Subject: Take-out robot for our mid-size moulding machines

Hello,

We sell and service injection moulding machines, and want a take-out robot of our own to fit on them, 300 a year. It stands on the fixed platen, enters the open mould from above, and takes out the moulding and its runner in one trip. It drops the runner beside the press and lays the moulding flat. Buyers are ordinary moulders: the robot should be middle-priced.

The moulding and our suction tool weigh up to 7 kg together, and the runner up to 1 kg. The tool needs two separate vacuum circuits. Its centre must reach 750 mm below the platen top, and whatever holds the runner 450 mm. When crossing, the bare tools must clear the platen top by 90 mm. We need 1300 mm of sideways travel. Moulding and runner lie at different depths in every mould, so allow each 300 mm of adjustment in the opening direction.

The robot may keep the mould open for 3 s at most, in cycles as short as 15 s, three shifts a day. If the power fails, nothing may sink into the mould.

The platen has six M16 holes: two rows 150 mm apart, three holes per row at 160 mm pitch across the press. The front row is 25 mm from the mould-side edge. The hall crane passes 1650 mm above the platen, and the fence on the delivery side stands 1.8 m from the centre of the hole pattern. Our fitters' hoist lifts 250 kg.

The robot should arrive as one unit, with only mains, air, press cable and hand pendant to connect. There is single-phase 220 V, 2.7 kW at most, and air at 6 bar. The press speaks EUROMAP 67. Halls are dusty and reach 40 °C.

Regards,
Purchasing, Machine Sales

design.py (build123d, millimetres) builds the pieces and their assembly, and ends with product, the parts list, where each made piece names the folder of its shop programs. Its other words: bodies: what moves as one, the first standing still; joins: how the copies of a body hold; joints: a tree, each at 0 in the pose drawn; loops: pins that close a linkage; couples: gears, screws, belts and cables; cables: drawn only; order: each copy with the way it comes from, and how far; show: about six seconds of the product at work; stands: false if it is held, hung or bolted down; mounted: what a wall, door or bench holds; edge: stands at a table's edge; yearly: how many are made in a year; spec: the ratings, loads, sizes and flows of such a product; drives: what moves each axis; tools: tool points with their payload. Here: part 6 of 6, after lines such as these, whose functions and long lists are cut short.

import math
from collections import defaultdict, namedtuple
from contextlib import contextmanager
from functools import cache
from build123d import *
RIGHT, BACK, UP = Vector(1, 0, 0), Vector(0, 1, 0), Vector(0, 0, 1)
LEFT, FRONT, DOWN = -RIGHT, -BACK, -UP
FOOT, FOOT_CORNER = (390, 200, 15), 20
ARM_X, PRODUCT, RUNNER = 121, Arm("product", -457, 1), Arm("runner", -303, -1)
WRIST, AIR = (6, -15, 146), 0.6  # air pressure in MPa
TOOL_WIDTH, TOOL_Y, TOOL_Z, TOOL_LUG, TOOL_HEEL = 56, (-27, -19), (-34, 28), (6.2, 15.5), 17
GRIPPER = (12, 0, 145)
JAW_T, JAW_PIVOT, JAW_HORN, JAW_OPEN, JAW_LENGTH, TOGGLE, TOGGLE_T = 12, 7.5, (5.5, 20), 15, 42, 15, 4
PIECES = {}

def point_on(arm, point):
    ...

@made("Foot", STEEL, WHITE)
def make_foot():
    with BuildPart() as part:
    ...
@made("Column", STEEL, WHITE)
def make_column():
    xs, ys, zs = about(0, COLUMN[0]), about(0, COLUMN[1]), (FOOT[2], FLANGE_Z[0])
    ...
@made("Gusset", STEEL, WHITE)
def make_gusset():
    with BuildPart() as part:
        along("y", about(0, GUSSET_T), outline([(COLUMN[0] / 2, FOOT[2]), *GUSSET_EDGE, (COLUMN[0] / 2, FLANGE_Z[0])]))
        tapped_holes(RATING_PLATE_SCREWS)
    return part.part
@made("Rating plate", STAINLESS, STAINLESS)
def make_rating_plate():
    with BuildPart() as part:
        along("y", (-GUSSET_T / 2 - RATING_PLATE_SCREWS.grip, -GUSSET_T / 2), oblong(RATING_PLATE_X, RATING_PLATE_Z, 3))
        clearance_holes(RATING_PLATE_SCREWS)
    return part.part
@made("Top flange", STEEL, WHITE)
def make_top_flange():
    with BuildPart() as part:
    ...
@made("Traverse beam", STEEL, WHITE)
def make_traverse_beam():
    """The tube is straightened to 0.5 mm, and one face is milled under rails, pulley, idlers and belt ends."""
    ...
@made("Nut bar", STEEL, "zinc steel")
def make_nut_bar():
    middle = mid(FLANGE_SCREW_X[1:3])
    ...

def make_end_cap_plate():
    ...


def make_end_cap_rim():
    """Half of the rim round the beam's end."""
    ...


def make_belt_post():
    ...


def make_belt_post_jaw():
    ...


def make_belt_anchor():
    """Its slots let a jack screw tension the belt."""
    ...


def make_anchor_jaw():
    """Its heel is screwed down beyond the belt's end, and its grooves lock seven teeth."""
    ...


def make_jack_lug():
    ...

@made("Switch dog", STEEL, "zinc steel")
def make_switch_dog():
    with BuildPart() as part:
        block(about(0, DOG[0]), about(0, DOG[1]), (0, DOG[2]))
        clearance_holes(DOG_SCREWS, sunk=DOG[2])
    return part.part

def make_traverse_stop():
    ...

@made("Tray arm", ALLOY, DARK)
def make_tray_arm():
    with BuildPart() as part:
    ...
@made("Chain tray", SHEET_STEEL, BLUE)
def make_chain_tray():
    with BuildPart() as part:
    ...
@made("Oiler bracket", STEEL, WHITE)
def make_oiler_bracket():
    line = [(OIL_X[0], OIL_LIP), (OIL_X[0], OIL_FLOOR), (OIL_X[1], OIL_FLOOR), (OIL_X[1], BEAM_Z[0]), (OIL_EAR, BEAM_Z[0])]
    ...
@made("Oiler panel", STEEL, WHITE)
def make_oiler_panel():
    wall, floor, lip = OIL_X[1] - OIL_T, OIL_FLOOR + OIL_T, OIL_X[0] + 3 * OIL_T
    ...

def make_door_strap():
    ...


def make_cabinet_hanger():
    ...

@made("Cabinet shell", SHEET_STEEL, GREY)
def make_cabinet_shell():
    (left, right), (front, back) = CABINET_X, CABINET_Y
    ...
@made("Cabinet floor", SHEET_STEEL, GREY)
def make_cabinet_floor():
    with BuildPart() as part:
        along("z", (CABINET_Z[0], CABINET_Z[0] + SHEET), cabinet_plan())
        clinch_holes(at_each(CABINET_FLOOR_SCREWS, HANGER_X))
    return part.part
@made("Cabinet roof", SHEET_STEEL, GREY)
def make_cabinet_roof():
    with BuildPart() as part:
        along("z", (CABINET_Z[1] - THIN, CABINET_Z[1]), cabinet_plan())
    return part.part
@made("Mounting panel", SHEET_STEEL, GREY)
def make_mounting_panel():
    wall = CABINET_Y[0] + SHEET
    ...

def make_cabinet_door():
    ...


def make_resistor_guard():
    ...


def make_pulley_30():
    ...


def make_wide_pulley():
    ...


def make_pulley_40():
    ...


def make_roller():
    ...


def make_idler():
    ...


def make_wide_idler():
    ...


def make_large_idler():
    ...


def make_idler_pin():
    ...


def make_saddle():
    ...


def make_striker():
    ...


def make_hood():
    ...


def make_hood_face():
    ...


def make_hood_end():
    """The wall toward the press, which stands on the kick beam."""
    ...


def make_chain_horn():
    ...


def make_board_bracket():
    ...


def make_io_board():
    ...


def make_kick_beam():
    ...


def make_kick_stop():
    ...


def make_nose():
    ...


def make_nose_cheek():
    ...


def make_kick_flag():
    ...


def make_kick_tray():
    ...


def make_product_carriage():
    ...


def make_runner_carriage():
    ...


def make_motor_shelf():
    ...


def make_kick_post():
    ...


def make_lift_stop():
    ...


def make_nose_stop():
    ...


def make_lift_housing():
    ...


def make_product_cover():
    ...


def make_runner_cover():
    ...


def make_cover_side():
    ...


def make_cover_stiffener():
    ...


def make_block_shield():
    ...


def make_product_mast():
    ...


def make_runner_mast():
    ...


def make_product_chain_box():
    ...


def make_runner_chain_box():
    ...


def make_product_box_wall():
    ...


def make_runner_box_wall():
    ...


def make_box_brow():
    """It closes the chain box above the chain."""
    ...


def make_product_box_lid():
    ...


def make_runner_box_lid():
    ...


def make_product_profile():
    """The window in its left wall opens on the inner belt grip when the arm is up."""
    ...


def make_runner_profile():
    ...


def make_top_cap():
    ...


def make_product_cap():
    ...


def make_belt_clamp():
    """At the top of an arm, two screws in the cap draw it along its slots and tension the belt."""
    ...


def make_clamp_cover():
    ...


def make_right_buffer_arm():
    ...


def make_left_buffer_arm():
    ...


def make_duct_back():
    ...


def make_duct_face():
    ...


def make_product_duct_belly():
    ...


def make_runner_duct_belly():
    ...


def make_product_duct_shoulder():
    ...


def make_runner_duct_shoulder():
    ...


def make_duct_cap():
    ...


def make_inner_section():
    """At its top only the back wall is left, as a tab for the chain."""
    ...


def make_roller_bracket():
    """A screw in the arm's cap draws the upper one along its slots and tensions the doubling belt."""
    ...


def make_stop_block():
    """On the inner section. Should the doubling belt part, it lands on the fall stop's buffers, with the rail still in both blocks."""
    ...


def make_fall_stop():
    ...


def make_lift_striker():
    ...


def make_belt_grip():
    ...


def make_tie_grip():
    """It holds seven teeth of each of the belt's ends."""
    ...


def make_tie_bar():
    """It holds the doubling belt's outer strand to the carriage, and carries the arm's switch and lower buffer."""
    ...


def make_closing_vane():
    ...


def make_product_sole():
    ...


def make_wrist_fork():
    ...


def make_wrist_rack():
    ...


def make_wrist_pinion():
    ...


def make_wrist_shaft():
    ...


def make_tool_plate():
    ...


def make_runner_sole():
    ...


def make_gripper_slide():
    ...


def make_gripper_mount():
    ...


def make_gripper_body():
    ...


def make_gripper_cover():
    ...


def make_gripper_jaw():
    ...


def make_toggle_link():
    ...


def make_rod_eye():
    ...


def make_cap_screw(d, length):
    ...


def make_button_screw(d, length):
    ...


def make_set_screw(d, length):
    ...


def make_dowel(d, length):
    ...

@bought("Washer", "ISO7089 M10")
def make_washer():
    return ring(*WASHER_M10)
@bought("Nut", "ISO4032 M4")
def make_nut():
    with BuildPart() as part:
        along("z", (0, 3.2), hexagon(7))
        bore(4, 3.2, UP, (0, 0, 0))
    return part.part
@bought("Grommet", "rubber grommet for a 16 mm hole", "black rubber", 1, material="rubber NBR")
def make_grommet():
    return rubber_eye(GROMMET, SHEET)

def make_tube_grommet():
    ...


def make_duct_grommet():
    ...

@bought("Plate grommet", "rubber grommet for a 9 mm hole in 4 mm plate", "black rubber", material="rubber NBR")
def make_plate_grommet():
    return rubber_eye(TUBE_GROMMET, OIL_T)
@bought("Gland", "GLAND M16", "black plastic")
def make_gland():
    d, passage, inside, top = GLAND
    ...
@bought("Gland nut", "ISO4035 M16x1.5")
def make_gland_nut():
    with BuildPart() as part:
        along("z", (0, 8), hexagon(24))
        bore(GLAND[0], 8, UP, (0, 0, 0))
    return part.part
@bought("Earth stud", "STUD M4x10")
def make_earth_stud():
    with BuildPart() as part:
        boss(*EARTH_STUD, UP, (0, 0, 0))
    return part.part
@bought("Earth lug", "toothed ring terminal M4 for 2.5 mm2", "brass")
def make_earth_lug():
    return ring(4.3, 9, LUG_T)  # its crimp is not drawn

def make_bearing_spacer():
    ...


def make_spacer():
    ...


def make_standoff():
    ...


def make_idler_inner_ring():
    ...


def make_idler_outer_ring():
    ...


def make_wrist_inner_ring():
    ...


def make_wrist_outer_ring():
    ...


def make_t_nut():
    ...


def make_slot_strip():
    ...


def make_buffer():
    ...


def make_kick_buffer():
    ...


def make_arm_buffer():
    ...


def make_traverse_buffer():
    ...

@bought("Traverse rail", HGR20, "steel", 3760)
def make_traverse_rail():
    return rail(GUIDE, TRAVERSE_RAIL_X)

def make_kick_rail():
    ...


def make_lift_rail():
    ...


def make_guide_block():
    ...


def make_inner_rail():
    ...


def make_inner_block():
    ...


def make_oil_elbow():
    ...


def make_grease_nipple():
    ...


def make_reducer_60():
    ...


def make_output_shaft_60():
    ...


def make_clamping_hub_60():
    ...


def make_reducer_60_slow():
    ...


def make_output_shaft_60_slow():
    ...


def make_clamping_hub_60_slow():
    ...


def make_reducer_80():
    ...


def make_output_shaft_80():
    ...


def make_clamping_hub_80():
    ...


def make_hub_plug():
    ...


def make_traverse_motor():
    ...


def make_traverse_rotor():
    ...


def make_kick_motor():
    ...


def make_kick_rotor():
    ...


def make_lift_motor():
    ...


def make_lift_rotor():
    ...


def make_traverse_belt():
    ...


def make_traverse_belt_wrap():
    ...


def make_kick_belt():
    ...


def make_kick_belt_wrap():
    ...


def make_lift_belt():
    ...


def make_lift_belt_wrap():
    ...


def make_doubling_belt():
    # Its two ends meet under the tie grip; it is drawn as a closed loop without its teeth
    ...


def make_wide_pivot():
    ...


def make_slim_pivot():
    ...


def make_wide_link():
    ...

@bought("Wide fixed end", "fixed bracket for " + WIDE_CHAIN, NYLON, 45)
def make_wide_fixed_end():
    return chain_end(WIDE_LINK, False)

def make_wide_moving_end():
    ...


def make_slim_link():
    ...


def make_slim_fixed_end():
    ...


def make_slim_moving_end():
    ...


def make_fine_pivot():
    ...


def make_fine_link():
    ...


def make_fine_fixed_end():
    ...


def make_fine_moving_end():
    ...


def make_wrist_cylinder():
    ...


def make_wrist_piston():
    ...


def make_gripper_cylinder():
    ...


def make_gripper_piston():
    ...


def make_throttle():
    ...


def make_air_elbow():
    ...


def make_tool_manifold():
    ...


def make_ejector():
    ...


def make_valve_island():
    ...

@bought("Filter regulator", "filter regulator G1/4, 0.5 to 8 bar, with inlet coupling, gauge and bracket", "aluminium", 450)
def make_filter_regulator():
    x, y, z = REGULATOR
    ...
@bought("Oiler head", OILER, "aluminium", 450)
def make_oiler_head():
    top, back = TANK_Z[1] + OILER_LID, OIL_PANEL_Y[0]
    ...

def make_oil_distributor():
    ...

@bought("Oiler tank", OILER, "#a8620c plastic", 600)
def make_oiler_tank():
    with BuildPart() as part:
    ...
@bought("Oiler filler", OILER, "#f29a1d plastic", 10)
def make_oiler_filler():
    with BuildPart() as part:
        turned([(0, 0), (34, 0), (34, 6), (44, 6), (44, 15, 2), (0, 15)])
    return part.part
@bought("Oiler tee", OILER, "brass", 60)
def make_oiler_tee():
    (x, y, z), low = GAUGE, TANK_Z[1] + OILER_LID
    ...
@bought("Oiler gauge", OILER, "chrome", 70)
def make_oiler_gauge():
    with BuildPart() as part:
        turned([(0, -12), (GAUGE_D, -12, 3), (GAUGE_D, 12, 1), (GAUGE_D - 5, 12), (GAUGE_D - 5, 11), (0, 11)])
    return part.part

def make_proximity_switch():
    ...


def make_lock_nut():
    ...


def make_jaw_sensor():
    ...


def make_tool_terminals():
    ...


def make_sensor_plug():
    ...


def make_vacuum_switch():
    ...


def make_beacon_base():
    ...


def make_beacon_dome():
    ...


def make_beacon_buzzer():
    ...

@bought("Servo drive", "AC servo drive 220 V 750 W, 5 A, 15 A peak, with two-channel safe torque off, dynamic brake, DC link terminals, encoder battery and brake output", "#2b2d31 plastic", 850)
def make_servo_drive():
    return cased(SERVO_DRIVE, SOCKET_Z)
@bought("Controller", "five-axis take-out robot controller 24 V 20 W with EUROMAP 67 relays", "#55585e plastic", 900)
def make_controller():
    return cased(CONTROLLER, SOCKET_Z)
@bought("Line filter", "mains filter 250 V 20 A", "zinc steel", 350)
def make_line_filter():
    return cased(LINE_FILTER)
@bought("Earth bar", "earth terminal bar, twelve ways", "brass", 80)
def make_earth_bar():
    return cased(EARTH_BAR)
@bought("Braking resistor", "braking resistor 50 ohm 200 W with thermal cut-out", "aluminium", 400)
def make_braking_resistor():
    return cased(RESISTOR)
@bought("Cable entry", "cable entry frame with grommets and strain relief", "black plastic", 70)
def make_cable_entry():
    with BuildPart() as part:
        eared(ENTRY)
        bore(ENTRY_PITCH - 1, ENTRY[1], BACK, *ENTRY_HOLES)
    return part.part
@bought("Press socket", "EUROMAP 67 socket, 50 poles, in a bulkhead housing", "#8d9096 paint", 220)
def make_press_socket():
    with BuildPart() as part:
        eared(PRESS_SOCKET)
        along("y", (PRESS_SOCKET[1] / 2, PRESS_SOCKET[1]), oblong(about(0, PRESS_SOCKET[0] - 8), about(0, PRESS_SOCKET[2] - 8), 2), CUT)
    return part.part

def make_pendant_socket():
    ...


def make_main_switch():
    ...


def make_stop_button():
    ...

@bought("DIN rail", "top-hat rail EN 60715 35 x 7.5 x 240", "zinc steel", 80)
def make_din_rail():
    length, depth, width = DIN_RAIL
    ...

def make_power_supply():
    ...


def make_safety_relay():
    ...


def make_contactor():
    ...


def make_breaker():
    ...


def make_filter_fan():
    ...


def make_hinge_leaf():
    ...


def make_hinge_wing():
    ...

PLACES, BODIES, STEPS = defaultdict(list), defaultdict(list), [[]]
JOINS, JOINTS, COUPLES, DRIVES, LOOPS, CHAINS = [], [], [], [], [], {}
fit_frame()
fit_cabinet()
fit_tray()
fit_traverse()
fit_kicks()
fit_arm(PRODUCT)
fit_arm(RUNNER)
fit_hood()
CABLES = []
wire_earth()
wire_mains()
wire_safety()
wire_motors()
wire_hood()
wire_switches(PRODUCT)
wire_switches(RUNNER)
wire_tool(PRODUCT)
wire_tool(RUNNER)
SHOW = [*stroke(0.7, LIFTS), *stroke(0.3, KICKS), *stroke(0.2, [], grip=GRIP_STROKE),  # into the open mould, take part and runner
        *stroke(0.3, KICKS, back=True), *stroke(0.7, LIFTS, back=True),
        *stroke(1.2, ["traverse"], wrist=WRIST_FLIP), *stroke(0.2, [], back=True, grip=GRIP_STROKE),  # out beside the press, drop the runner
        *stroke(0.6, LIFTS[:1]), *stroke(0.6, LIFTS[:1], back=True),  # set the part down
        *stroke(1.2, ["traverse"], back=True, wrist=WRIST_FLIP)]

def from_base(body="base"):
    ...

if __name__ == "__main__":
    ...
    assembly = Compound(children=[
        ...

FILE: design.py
        *[at * make_pendant_socket() for at in PLACES["Pendant socket"]],  # Pendant socket
        *[at * make_main_switch() for at in PLACES["Main switch"]],  # Main switch
        *[at * make_stop_button() for at in PLACES["Stop button"]],  # Stop button
        *[at * make_power_supply() for at in PLACES["Power supply"]],  # Power supply
        *[at * make_safety_relay() for at in PLACES["Safety relay"]],  # Safety relay
        *[at * make_contactor() for at in PLACES["Contactor"]],  # Contactor
        *[at * make_breaker() for at in PLACES["Breaker"]],  # Breaker
        *[at * make_resistor_guard() for at in PLACES["Resistor guard"]],  # Resistor guard
        *[at * make_filter_fan() for at in PLACES["Filter fan"]],  # Filter fan
        *[at * make_cabinet_door() for at in PLACES["Cabinet door"]],  # Cabinet door
        *[at * make_hinge_leaf() for at in PLACES["Hinge leaf"]],  # Hinge leaf
        *[at * make_hinge_wing() for at in PLACES["Hinge wing"]],  # Hinge wing
        *[at * make_door_strap() for at in PLACES["Door strap"]],  # Door strap
        *[at * make_button_screw(3, 8) for at in PLACES["Button screw M3x8"]],  # Button screw M3x8
        *[at * make_button_screw(3, 6) for at in PLACES["Button screw M3x6"]],  # Button screw M3x6
        *[at * make_spacer() for at in PLACES["Spacer"]],  # Spacer
        *[at * make_cabinet_hanger() for at in PLACES["Cabinet hanger"]],  # Cabinet hanger
        *[at * make_button_screw(5, 25) for at in PLACES["Button screw M5x25"]],  # Button screw M5x25
        *[at * make_button_screw(5, 16) for at in PLACES["Button screw M5x16"]],  # Button screw M5x16
        *[at * make_cap_screw(6, 16) for at in PLACES["Cap screw M6x16"]],  # Cap screw M6x16
        *[at * make_guide_block() for at in PLACES["Guide block"]],  # Guide block
        *[at * make_oil_elbow() for at in PLACES["Oil elbow"]],  # Oil elbow
        *[at * make_saddle() for at in PLACES["Saddle"]],  # Saddle
        *[at * make_reducer_80() for at in PLACES["Reducer 80"]],  # Reducer 80
        *[at * make_output_shaft_80() for at in PLACES["Output shaft 80"]],  # Output shaft 80
        *[at * make_clamping_hub_80() for at in PLACES["Clamping hub 80"]],  # Clamping hub 80
        *[at * make_traverse_motor() for at in PLACES["Traverse motor"]],  # Traverse motor
        *[at * make_traverse_rotor() for at in PLACES["Traverse rotor"]],  # Traverse rotor
        *[at * make_cap_screw(4, 12) for at in PLACES["Cap screw M4x12"]],  # Cap screw M4x12
        *[at * make_hub_plug() for at in PLACES["Hub plug"]],  # Hub plug
        *[at * make_pulley_40() for at in PLACES["Pulley 40"]],  # Pulley 40
        *[at * make_set_screw(5, 10) for at in PLACES["Set screw M5x10"]],  # Set screw M5x10
        *[at * make_idler_pin() for at in PLACES["Idler pin"]],  # Idler pin
        *[at * make_large_idler() for at in PLACES["Large idler"]],  # Large idler
        *[at * make_idler_inner_ring() for at in PLACES["Idler inner ring"]],  # Idler inner ring
        *[at * make_idler_outer_ring() for at in PLACES["Idler outer ring"]],  # Idler outer ring
        *[at * make_bearing_spacer() for at in PLACES["Bearing spacer"]],  # Bearing spacer
        *[at * make_traverse_belt_wrap() for at in PLACES["Traverse belt wrap"]],  # Traverse belt wrap
        *[at * make_proximity_switch() for at in PLACES["Proximity switch"]],  # Proximity switch
        *[at * make_lock_nut() for at in PLACES["Lock nut"]],  # Lock nut
        *[at * make_striker() for at in PLACES["Striker"]],  # Striker
        *[at * make_cap_screw(8, 25) for at in PLACES["Cap screw M8x25"]],  # Cap screw M8x25
        *[at * make_kick_beam() for at in PLACES["Kick beam"]],  # Kick beam
        *[at * make_dowel(10, 24) for at in PLACES["Dowel 10x24"]],  # Dowel 10x24
        *[at * make_cap_screw(8, 20) for at in PLACES["Cap screw M8x20"]],  # Cap screw M8x20
        *[at * make_cap_screw(5, 12) for at in PLACES["Cap screw M5x12"]],  # Cap screw M5x12
        *[at * make_belt_anchor() for at in PLACES["Belt anchor"]],  # Belt anchor
        *[at * make_cap_screw(5, 20) for at in PLACES["Cap screw M5x20"]],  # Cap screw M5x20
        *[at * make_jack_lug() for at in PLACES["Jack lug"]],  # Jack lug
        *[at * make_cap_screw(4, 25) for at in PLACES["Cap screw M4x25"]],  # Cap screw M4x25
        *[at * make_belt_post() for at in PLACES["Belt post"]],  # Belt post
        *[at * make_cap_screw(6, 40) for at in PLACES["Cap screw M6x40"]],  # Cap screw M6x40
        *[at * make_traverse_belt() for at in PLACES["Traverse belt"]],  # Traverse belt
        *[at * make_anchor_jaw() for at in PLACES["Anchor jaw"]],  # Anchor jaw
        *[at * make_cap_screw(4, 16) for at in PLACES["Cap screw M4x16"]],  # Cap screw M4x16
        *[at * make_belt_post_jaw() for at in PLACES["Belt post jaw"]],  # Belt post jaw
        *[at * make_cap_screw(5, 25) for at in PLACES["Cap screw M5x25"]],  # Cap screw M5x25
        *[at * make_traverse_stop() for at in PLACES["Traverse stop"]],  # Traverse stop
        *[at * make_cap_screw(6, 25) for at in PLACES["Cap screw M6x25"]],  # Cap screw M6x25
        *[at * make_traverse_buffer() for at in PLACES["Traverse buffer"]],  # Traverse buffer
        *[at * make_end_cap_plate() for at in PLACES["End cap plate"]],  # End cap plate
        *[at * make_end_cap_rim() for at in PLACES["End cap rim"]],  # End cap rim
        *[at * make_kick_rail() for at in PLACES["Kick rail"]],  # Kick rail
        *[at * make_t_nut() for at in PLACES["T nut"]],  # T nut
        *[at * make_slot_strip() for at in PLACES["Slot strip"]],  # Slot strip
        *[at * make_kick_tray() for at in PLACES["Kick tray"]],  # Kick tray
        *[at * make_runner_carriage() for at in PLACES["Runner carriage"]],  # Runner carriage
        *[at * make_nose_stop() for at in PLACES["Nose stop"]],  # Nose stop
        *[at * make_grease_nipple() for at in PLACES["Grease nipple"]],  # Grease nipple
        *[at * make_lift_housing() for at in PLACES["Lift housing"]],  # Lift housing
        *[at * make_motor_shelf() for at in PLACES["Motor shelf"]],  # Motor shelf
        *[at * make_kick_buffer() for at in PLACES["Kick buffer"]],  # Kick buffer
        *[at * make_reducer_60() for at in PLACES["Reducer 60"]],  # Reducer 60
        *[at * make_output_shaft_60() for at in PLACES["Output shaft 60"]],  # Output shaft 60
        *[at * make_clamping_hub_60() for at in PLACES["Clamping hub 60"]],  # Clamping hub 60
        *[at * make_kick_motor() for at in PLACES["Kick motor"]],  # Kick motor
        *[at * make_kick_rotor() for at in PLACES["Kick rotor"]],  # Kick rotor
        *[at * make_pulley_30() for at in PLACES["Pulley 30"]],  # Pulley 30
        *[at * make_idler() for at in PLACES["Idler"]],  # Idler
        *[at * make_kick_belt_wrap() for at in PLACES["Kick belt wrap"]],  # Kick belt wrap
        *[at * make_lift_motor() for at in PLACES["Lift motor"]],  # Lift motor
        *[at * make_lift_rotor() for at in PLACES["Lift rotor"]],  # Lift rotor
        *[at * make_wide_pulley() for at in PLACES["Wide pulley"]],  # Wide pulley
        *[at * make_wide_idler() for at in PLACES["Wide idler"]],  # Wide idler
        *[at * make_lift_belt_wrap() for at in PLACES["Lift belt wrap"]],  # Lift belt wrap
        *[at * make_product_carriage() for at in PLACES["Product carriage"]],  # Product carriage
        *[at * make_lift_stop() for at in PLACES["Lift stop"]],  # Lift stop
        *[at * make_buffer() for at in PLACES["Buffer"]],  # Buffer
        *[at * make_reducer_60_slow() for at in PLACES["Reducer 60 slow"]],  # Reducer 60 slow
        *[at * make_output_shaft_60_slow() for at in PLACES["Output shaft 60 slow"]],  # Output shaft 60 slow
        *[at * make_clamping_hub_60_slow() for at in PLACES["Clamping hub 60 slow"]],  # Clamping hub 60 slow
        *[at * make_kick_post() for at in PLACES["Kick post"]],  # Kick post
        *[at * make_cap_screw(5, 35) for at in PLACES["Cap screw M5x35"]],  # Cap screw M5x35
        *[at * make_kick_belt() for at in PLACES["Kick belt"]],  # Kick belt
        *[at * make_kick_flag() for at in PLACES["Kick flag"]],  # Kick flag
        *[at * make_kick_stop() for at in PLACES["Kick stop"]],  # Kick stop
        *[at * make_nose() for at in PLACES["Nose"]],  # Nose
        *[at * make_nose_cheek() for at in PLACES["Nose cheek"]],  # Nose cheek
        *[at * make_button_screw(5, 30) for at in PLACES["Button screw M5x30"]],  # Button screw M5x30
        *[at * make_product_profile() for at in PLACES["Product profile"]],  # Product profile
        *[at * make_inner_block() for at in PLACES["Inner block"]],  # Inner block
        *[at * make_cap_screw(3, 8) for at in PLACES["Cap screw M3x8"]],  # Cap screw M3x8
        *[at * make_lift_rail() for at in PLACES["Lift rail"]],  # Lift rail
        *[at * make_cap_screw(4, 8) for at in PLACES["Cap screw M4x8"]],  # Cap screw M4x8
        *[at * make_fine_fixed_end() for at in PLACES["Fine fixed end"]],  # Fine fixed end
        *[at * make_inner_section() for at in PLACES["Inner section"]],  # Inner section
        *[at * make_inner_rail() for at in PLACES["Inner rail"]],  # Inner rail
        *[at * make_stop_block() for at in PLACES["Stop block"]],  # Stop block
        *[at * make_fine_pivot() for at in PLACES["Fine pivot"]],  # Fine pivot
        *[at * make_fine_moving_end() for at in PLACES["Fine moving end"]],  # Fine moving end
        *[at * make_fine_link() for at in PLACES["Fine link"]],  # Fine link
        *[at * make_fall_stop() for at in PLACES["Fall stop"]],  # Fall stop
        *[at * make_roller_bracket() for at in PLACES["Roller bracket"]],  # Roller bracket
        *[at * make_roller() for at in PLACES["Roller"]],  # Roller
        *[at * make_lift_striker() for at in PLACES["Lift striker"]],  # Lift striker
        *[at * make_doubling_belt() for at in PLACES["Doubling belt"]],  # Doubling belt
        *[at * make_belt_grip() for at in PLACES["Belt grip"]],  # Belt grip

        *[at * make_button_screw(3, 12) for at in PLACES["Button screw M3x12"]],  # Button screw M3x12
        *[at * make_product_sole() for at in PLACES["Product sole"]],  # Product sole
        *[at * make_wrist_cylinder() for at in PLACES["Wrist cylinder"]],  # Wrist cylinder
        *[at * make_wrist_piston() for at in PLACES["Wrist piston"]],  # Wrist piston
        *[at * make_cap_screw(5, 80) for at in PLACES["Cap screw M5x80"]],  # Cap screw M5x80
        *[at * make_wrist_rack() for at in PLACES["Wrist rack"]],  # Wrist rack
        *[at * make_wrist_fork() for at in PLACES["Wrist fork"]],  # Wrist fork
        *[at * make_wrist_inner_ring() for at in PLACES["Wrist inner ring"]],  # Wrist inner ring
        *[at * make_wrist_outer_ring() for at in PLACES["Wrist outer ring"]],  # Wrist outer ring
        *[at * make_tool_plate() for at in PLACES["Tool plate"]],  # Tool plate
        *[at * make_wrist_pinion() for at in PLACES["Wrist pinion"]],  # Wrist pinion
        *[at * make_dowel(4, 30) for at in PLACES["Dowel 4x30"]],  # Dowel 4x30
        *[at * make_wrist_shaft() for at in PLACES["Wrist shaft"]],  # Wrist shaft
        *[at * make_set_screw(4, 5) for at in PLACES["Set screw M4x5"]],  # Set screw M4x5
        *[at * make_throttle() for at in PLACES["Throttle"]],  # Throttle
        *[at * make_tool_terminals() for at in PLACES["Tool terminals"]],  # Tool terminals
        *[at * make_button_screw(3, 16) for at in PLACES["Button screw M3x16"]],  # Button screw M3x16
        *[at * make_tool_manifold() for at in PLACES["Tool manifold"]],  # Tool manifold
        *[at * make_tie_bar() for at in PLACES["Tie bar"]],  # Tie bar
        *[at * make_arm_buffer() for at in PLACES["Arm buffer"]],  # Arm buffer
        *[at * make_closing_vane() for at in PLACES["Closing vane"]],  # Closing vane
        *[at * make_cap_screw(5, 40) for at in PLACES["Cap screw M5x40"]],  # Cap screw M5x40
        *[at * make_tie_grip() for at in PLACES["Tie grip"]],  # Tie grip
        *[at * make_cap_screw(3, 25) for at in PLACES["Cap screw M3x25"]],  # Cap screw M3x25
        *[at * make_product_cap() for at in PLACES["Product cap"]],  # Product cap
        *[at * make_cap_screw(4, 30) for at in PLACES["Cap screw M4x30"]],  # Cap screw M4x30
        *[at * make_belt_clamp() for at in PLACES["Belt clamp"]],  # Belt clamp
        *[at * make_lift_belt() for at in PLACES["Lift belt"]],  # Lift belt
        *[at * make_clamp_cover() for at in PLACES["Clamp cover"]],  # Clamp cover
        *[at * make_left_buffer_arm() for at in PLACES["Left buffer arm"]],  # Left buffer arm
        *[at * make_right_buffer_arm() for at in PLACES["Right buffer arm"]],  # Right buffer arm
        *[at * make_duct_back() for at in PLACES["Duct back"]],  # Duct back
        *[at * make_product_duct_belly() for at in PLACES["Product duct belly"]],  # Product duct belly
        *[at * make_product_duct_shoulder() for at in PLACES["Product duct shoulder"]],  # Product duct shoulder
        *[at * make_duct_face() for at in PLACES["Duct face"]],  # Duct face
        *[at * make_duct_grommet() for at in PLACES["Duct grommet"]],  # Duct grommet
        *[at * make_cap_screw(5, 8) for at in PLACES["Cap screw M5x8"]],  # Cap screw M5x8
        *[at * make_product_mast() for at in PLACES["Product mast"]],  # Product mast
        *[at * make_product_chain_box() for at in PLACES["Product chain box"]],  # Product chain box
        *[at * make_product_box_wall() for at in PLACES["Product box wall"]],  # Product box wall
        *[at * make_box_brow() for at in PLACES["Box brow"]],  # Box brow
        *[at * make_slim_fixed_end() for at in PLACES["Slim fixed end"]],  # Slim fixed end
        *[at * make_wide_pivot() for at in PLACES["Wide pivot"]],  # Wide pivot
        *[at * make_wide_moving_end() for at in PLACES["Wide moving end"]],  # Wide moving end
        *[at * make_wide_link() for at in PLACES["Wide link"]],  # Wide link
        *[at * make_slim_pivot() for at in PLACES["Slim pivot"]],  # Slim pivot
        *[at * make_slim_moving_end() for at in PLACES["Slim moving end"]],  # Slim moving end
        *[at * make_slim_link() for at in PLACES["Slim link"]],  # Slim link
        *[at * make_duct_cap() for at in PLACES["Duct cap"]],  # Duct cap
        *[at * make_product_box_lid() for at in PLACES["Product box lid"]],  # Product box lid
        *[at * make_product_cover() for at in PLACES["Product cover"]],  # Product cover
        *[at * make_cover_side() for at in PLACES["Cover side"]],  # Cover side
        *[at * make_cover_stiffener() for at in PLACES["Cover stiffener"]],  # Cover stiffener
        *[at * make_button_screw(4, 10) for at in PLACES["Button screw M4x10"]],  # Button screw M4x10
        *[at * make_runner_profile() for at in PLACES["Runner profile"]],  # Runner profile
        *[at * make_runner_sole() for at in PLACES["Runner sole"]],  # Runner sole
        *[at * make_gripper_slide() for at in PLACES["Gripper slide"]],  # Gripper slide
        *[at * make_gripper_cylinder() for at in PLACES["Gripper cylinder"]],  # Gripper cylinder
        *[at * make_gripper_piston() for at in PLACES["Gripper piston"]],  # Gripper piston
        *[at * make_gripper_body() for at in PLACES["Gripper body"]],  # Gripper body
        *[at * make_rod_eye() for at in PLACES["Rod eye"]],  # Rod eye
        *[at * make_gripper_jaw() for at in PLACES["Gripper jaw"]],  # Gripper jaw
        *[at * make_toggle_link() for at in PLACES["Toggle link"]],  # Toggle link
        *[at * make_dowel(4, 12) for at in PLACES["Dowel 4x12"]],  # Dowel 4x12
        *[at * make_dowel(4, 26) for at in PLACES["Dowel 4x26"]],  # Dowel 4x26
        *[at * make_jaw_sensor() for at in PLACES["Jaw sensor"]],  # Jaw sensor
        *[at * make_cap_screw(3, 10) for at in PLACES["Cap screw M3x10"]],  # Cap screw M3x10
        *[at * make_gripper_cover() for at in PLACES["Gripper cover"]],  # Gripper cover
        *[at * make_gripper_mount() for at in PLACES["Gripper mount"]],  # Gripper mount
        *[at * make_air_elbow() for at in PLACES["Air elbow"]],  # Air elbow
        *[at * make_sensor_plug() for at in PLACES["Sensor plug"]],  # Sensor plug
        *[at * make_block_shield() for at in PLACES["Block shield"]],  # Block shield
        *[at * make_top_cap() for at in PLACES["Top cap"]],  # Top cap
        *[at * make_runner_duct_belly() for at in PLACES["Runner duct belly"]],  # Runner duct belly
        *[at * make_runner_duct_shoulder() for at in PLACES["Runner duct shoulder"]],  # Runner duct shoulder
        *[at * make_runner_mast() for at in PLACES["Runner mast"]],  # Runner mast
        *[at * make_runner_chain_box() for at in PLACES["Runner chain box"]],  # Runner chain box
        *[at * make_runner_box_wall() for at in PLACES["Runner box wall"]],  # Runner box wall
        *[at * make_runner_box_lid() for at in PLACES["Runner box lid"]],  # Runner box lid
        *[at * make_runner_cover() for at in PLACES["Runner cover"]],  # Runner cover
        *[at * make_valve_island() for at in PLACES["Valve island"]],  # Valve island
        *[at * make_oil_distributor() for at in PLACES["Oil distributor"]],  # Oil distributor
        *[at * make_board_bracket() for at in PLACES["Board bracket"]],  # Board bracket
        *[at * make_standoff() for at in PLACES["Standoff"]],  # Standoff
        *[at * make_io_board() for at in PLACES["IO board"]],  # IO board
        *[at * make_button_screw(5, 10) for at in PLACES["Button screw M5x10"]],  # Button screw M5x10
        *[at * make_hood_face() for at in PLACES["Hood face"]],  # Hood face
        *[at * make_chain_horn() for at in PLACES["Chain horn"]],  # Chain horn
        *[at * make_tube_grommet() for at in PLACES["Tube grommet"]],  # Tube grommet
        *[at * make_ejector() for at in PLACES["Ejector"]],  # Ejector
        *[at * make_vacuum_switch() for at in PLACES["Vacuum switch"]],  # Vacuum switch
        *[at * make_hood_end() for at in PLACES["Hood end"]],  # Hood end
        *[at * make_hood() for at in PLACES["Hood"]],  # Hood
        *[at * make_beacon_base() for at in PLACES["Beacon base"]],  # Beacon base
        *[at * make_beacon_dome() for at in PLACES["Beacon dome"]],  # Beacon dome
        *[at * make_beacon_buzzer() for at in PLACES["Beacon buzzer"]],  # Beacon buzzer
    ])

product = {
    "name": "Five-axis take-out robot for injection moulding machines",
    "yearly": 300,
    "pieces": PIECES,
    "bodies": dict(BODIES),
    "joins": JOINS,
    "joints": from_base(),
    "loops": LOOPS,
    "couples": COUPLES,
    "drives": DRIVES,  # the air drives are rated at 6 bar, and give two thirds of it at 4
    "tools": [{"on": "Tool plate-1", "at": list(point_on(PRODUCT, WRIST) + BACK * TOOL_Y[0]), "payload_kg": 7},
              {"on": "Gripper body-1", "at": list(point_on(RUNNER, GRIPPER) + DOWN * JAW_LENGTH), "payload_kg": 1}],
    # 220 V AC, 13 A: mains cord, main switch, breaker C16, line filter, two contactors in series, then from drive to drive.
    # Earth: the cord's third core goes to the earth bar, and from there a 2.5 mm2 wire each to the five drives, the filter, the supply, the beam and the studs of door
    #   and shell (the mounting panel is welded to the shell). The fourth core of each motor's cable carries it on from its drive to motor and carriage.
    # 24 V DC, 5 A: the power supply feeds the controller, the safety relays, the fan, the drives' brake outputs and, by their cables, the IO board and the pendant.
    # Drives 1 to 5 (5 A, 15 A peak): traverse 750 W, product kick 400 W, product lift 400 W, runner kick 400 W, runner lift 400 W.
    #   Each has a power cable (4 x 0.75 mm2, on the lifts with 2 brake cores) and an encoder cable. The encoders are absolute, so no axis searches for home.
    #   The DC links are joined, and the two braking resistors (3 kW each while on) hang on drives 1 and 3; the traverse gives back 2.1 kW at most.
    # IO board: inputs from seven proximity switches (traverse limits; each kick's dog; the product kick's outer limit; arms closing; each arm's up and lower limit),
    #   two vacuum switches, the wrist's reed switches and the jaw sensor; outputs to four valves, the beacon and its buzzer.
    # The teach pendant (screen, reset, stop button, enabling switch) and the press's cable plug into their sockets on site
    # Safety relay 1 reads the stop buttons of cabinet, pendant and press in series, in two channels, and its instant contacts stop the press through the EUROMAP 67 socket.
    #   Relay 2 reads the press's guard contacts, which the pendant's enabling switch bridges for teaching. Either tells the controller at once to brake all axes under power
    #   (0.2 s at most). After 0.5 s their delayed contacts, in series, open both safe-torque-off channels and drop both contactors, whose mirror contacts lie in the
    #   reset loop; the lift brakes close, and the drives short their motors. The buffers are for an overrun at setting speed.
    # Air, 4 to 6 bar: inlet coupling, filter regulator, then the oiler and the valve island; a 5/2 valve each for wrist and gripper, and a 3/2 valve for
    #   each ejector, which draws on its vacuum switch and, through 4 m of 8 x 5.5 hose, on two couplers at the wrist: -15 kPa with open cups, against a set point of -55.
    "cables": CABLES,
    "order": STEPS[0],
    "show": SHOW,
    "stands": False,
    "mounted": ["Foot-1"],
    "edge": [0, -1, FOOT[1] / 2],  # the foot is bolted on the fixed platen, and the arms go down in front of it
    "spec": {"grams": 180000, "volts": 220, "watts": 2700},
}
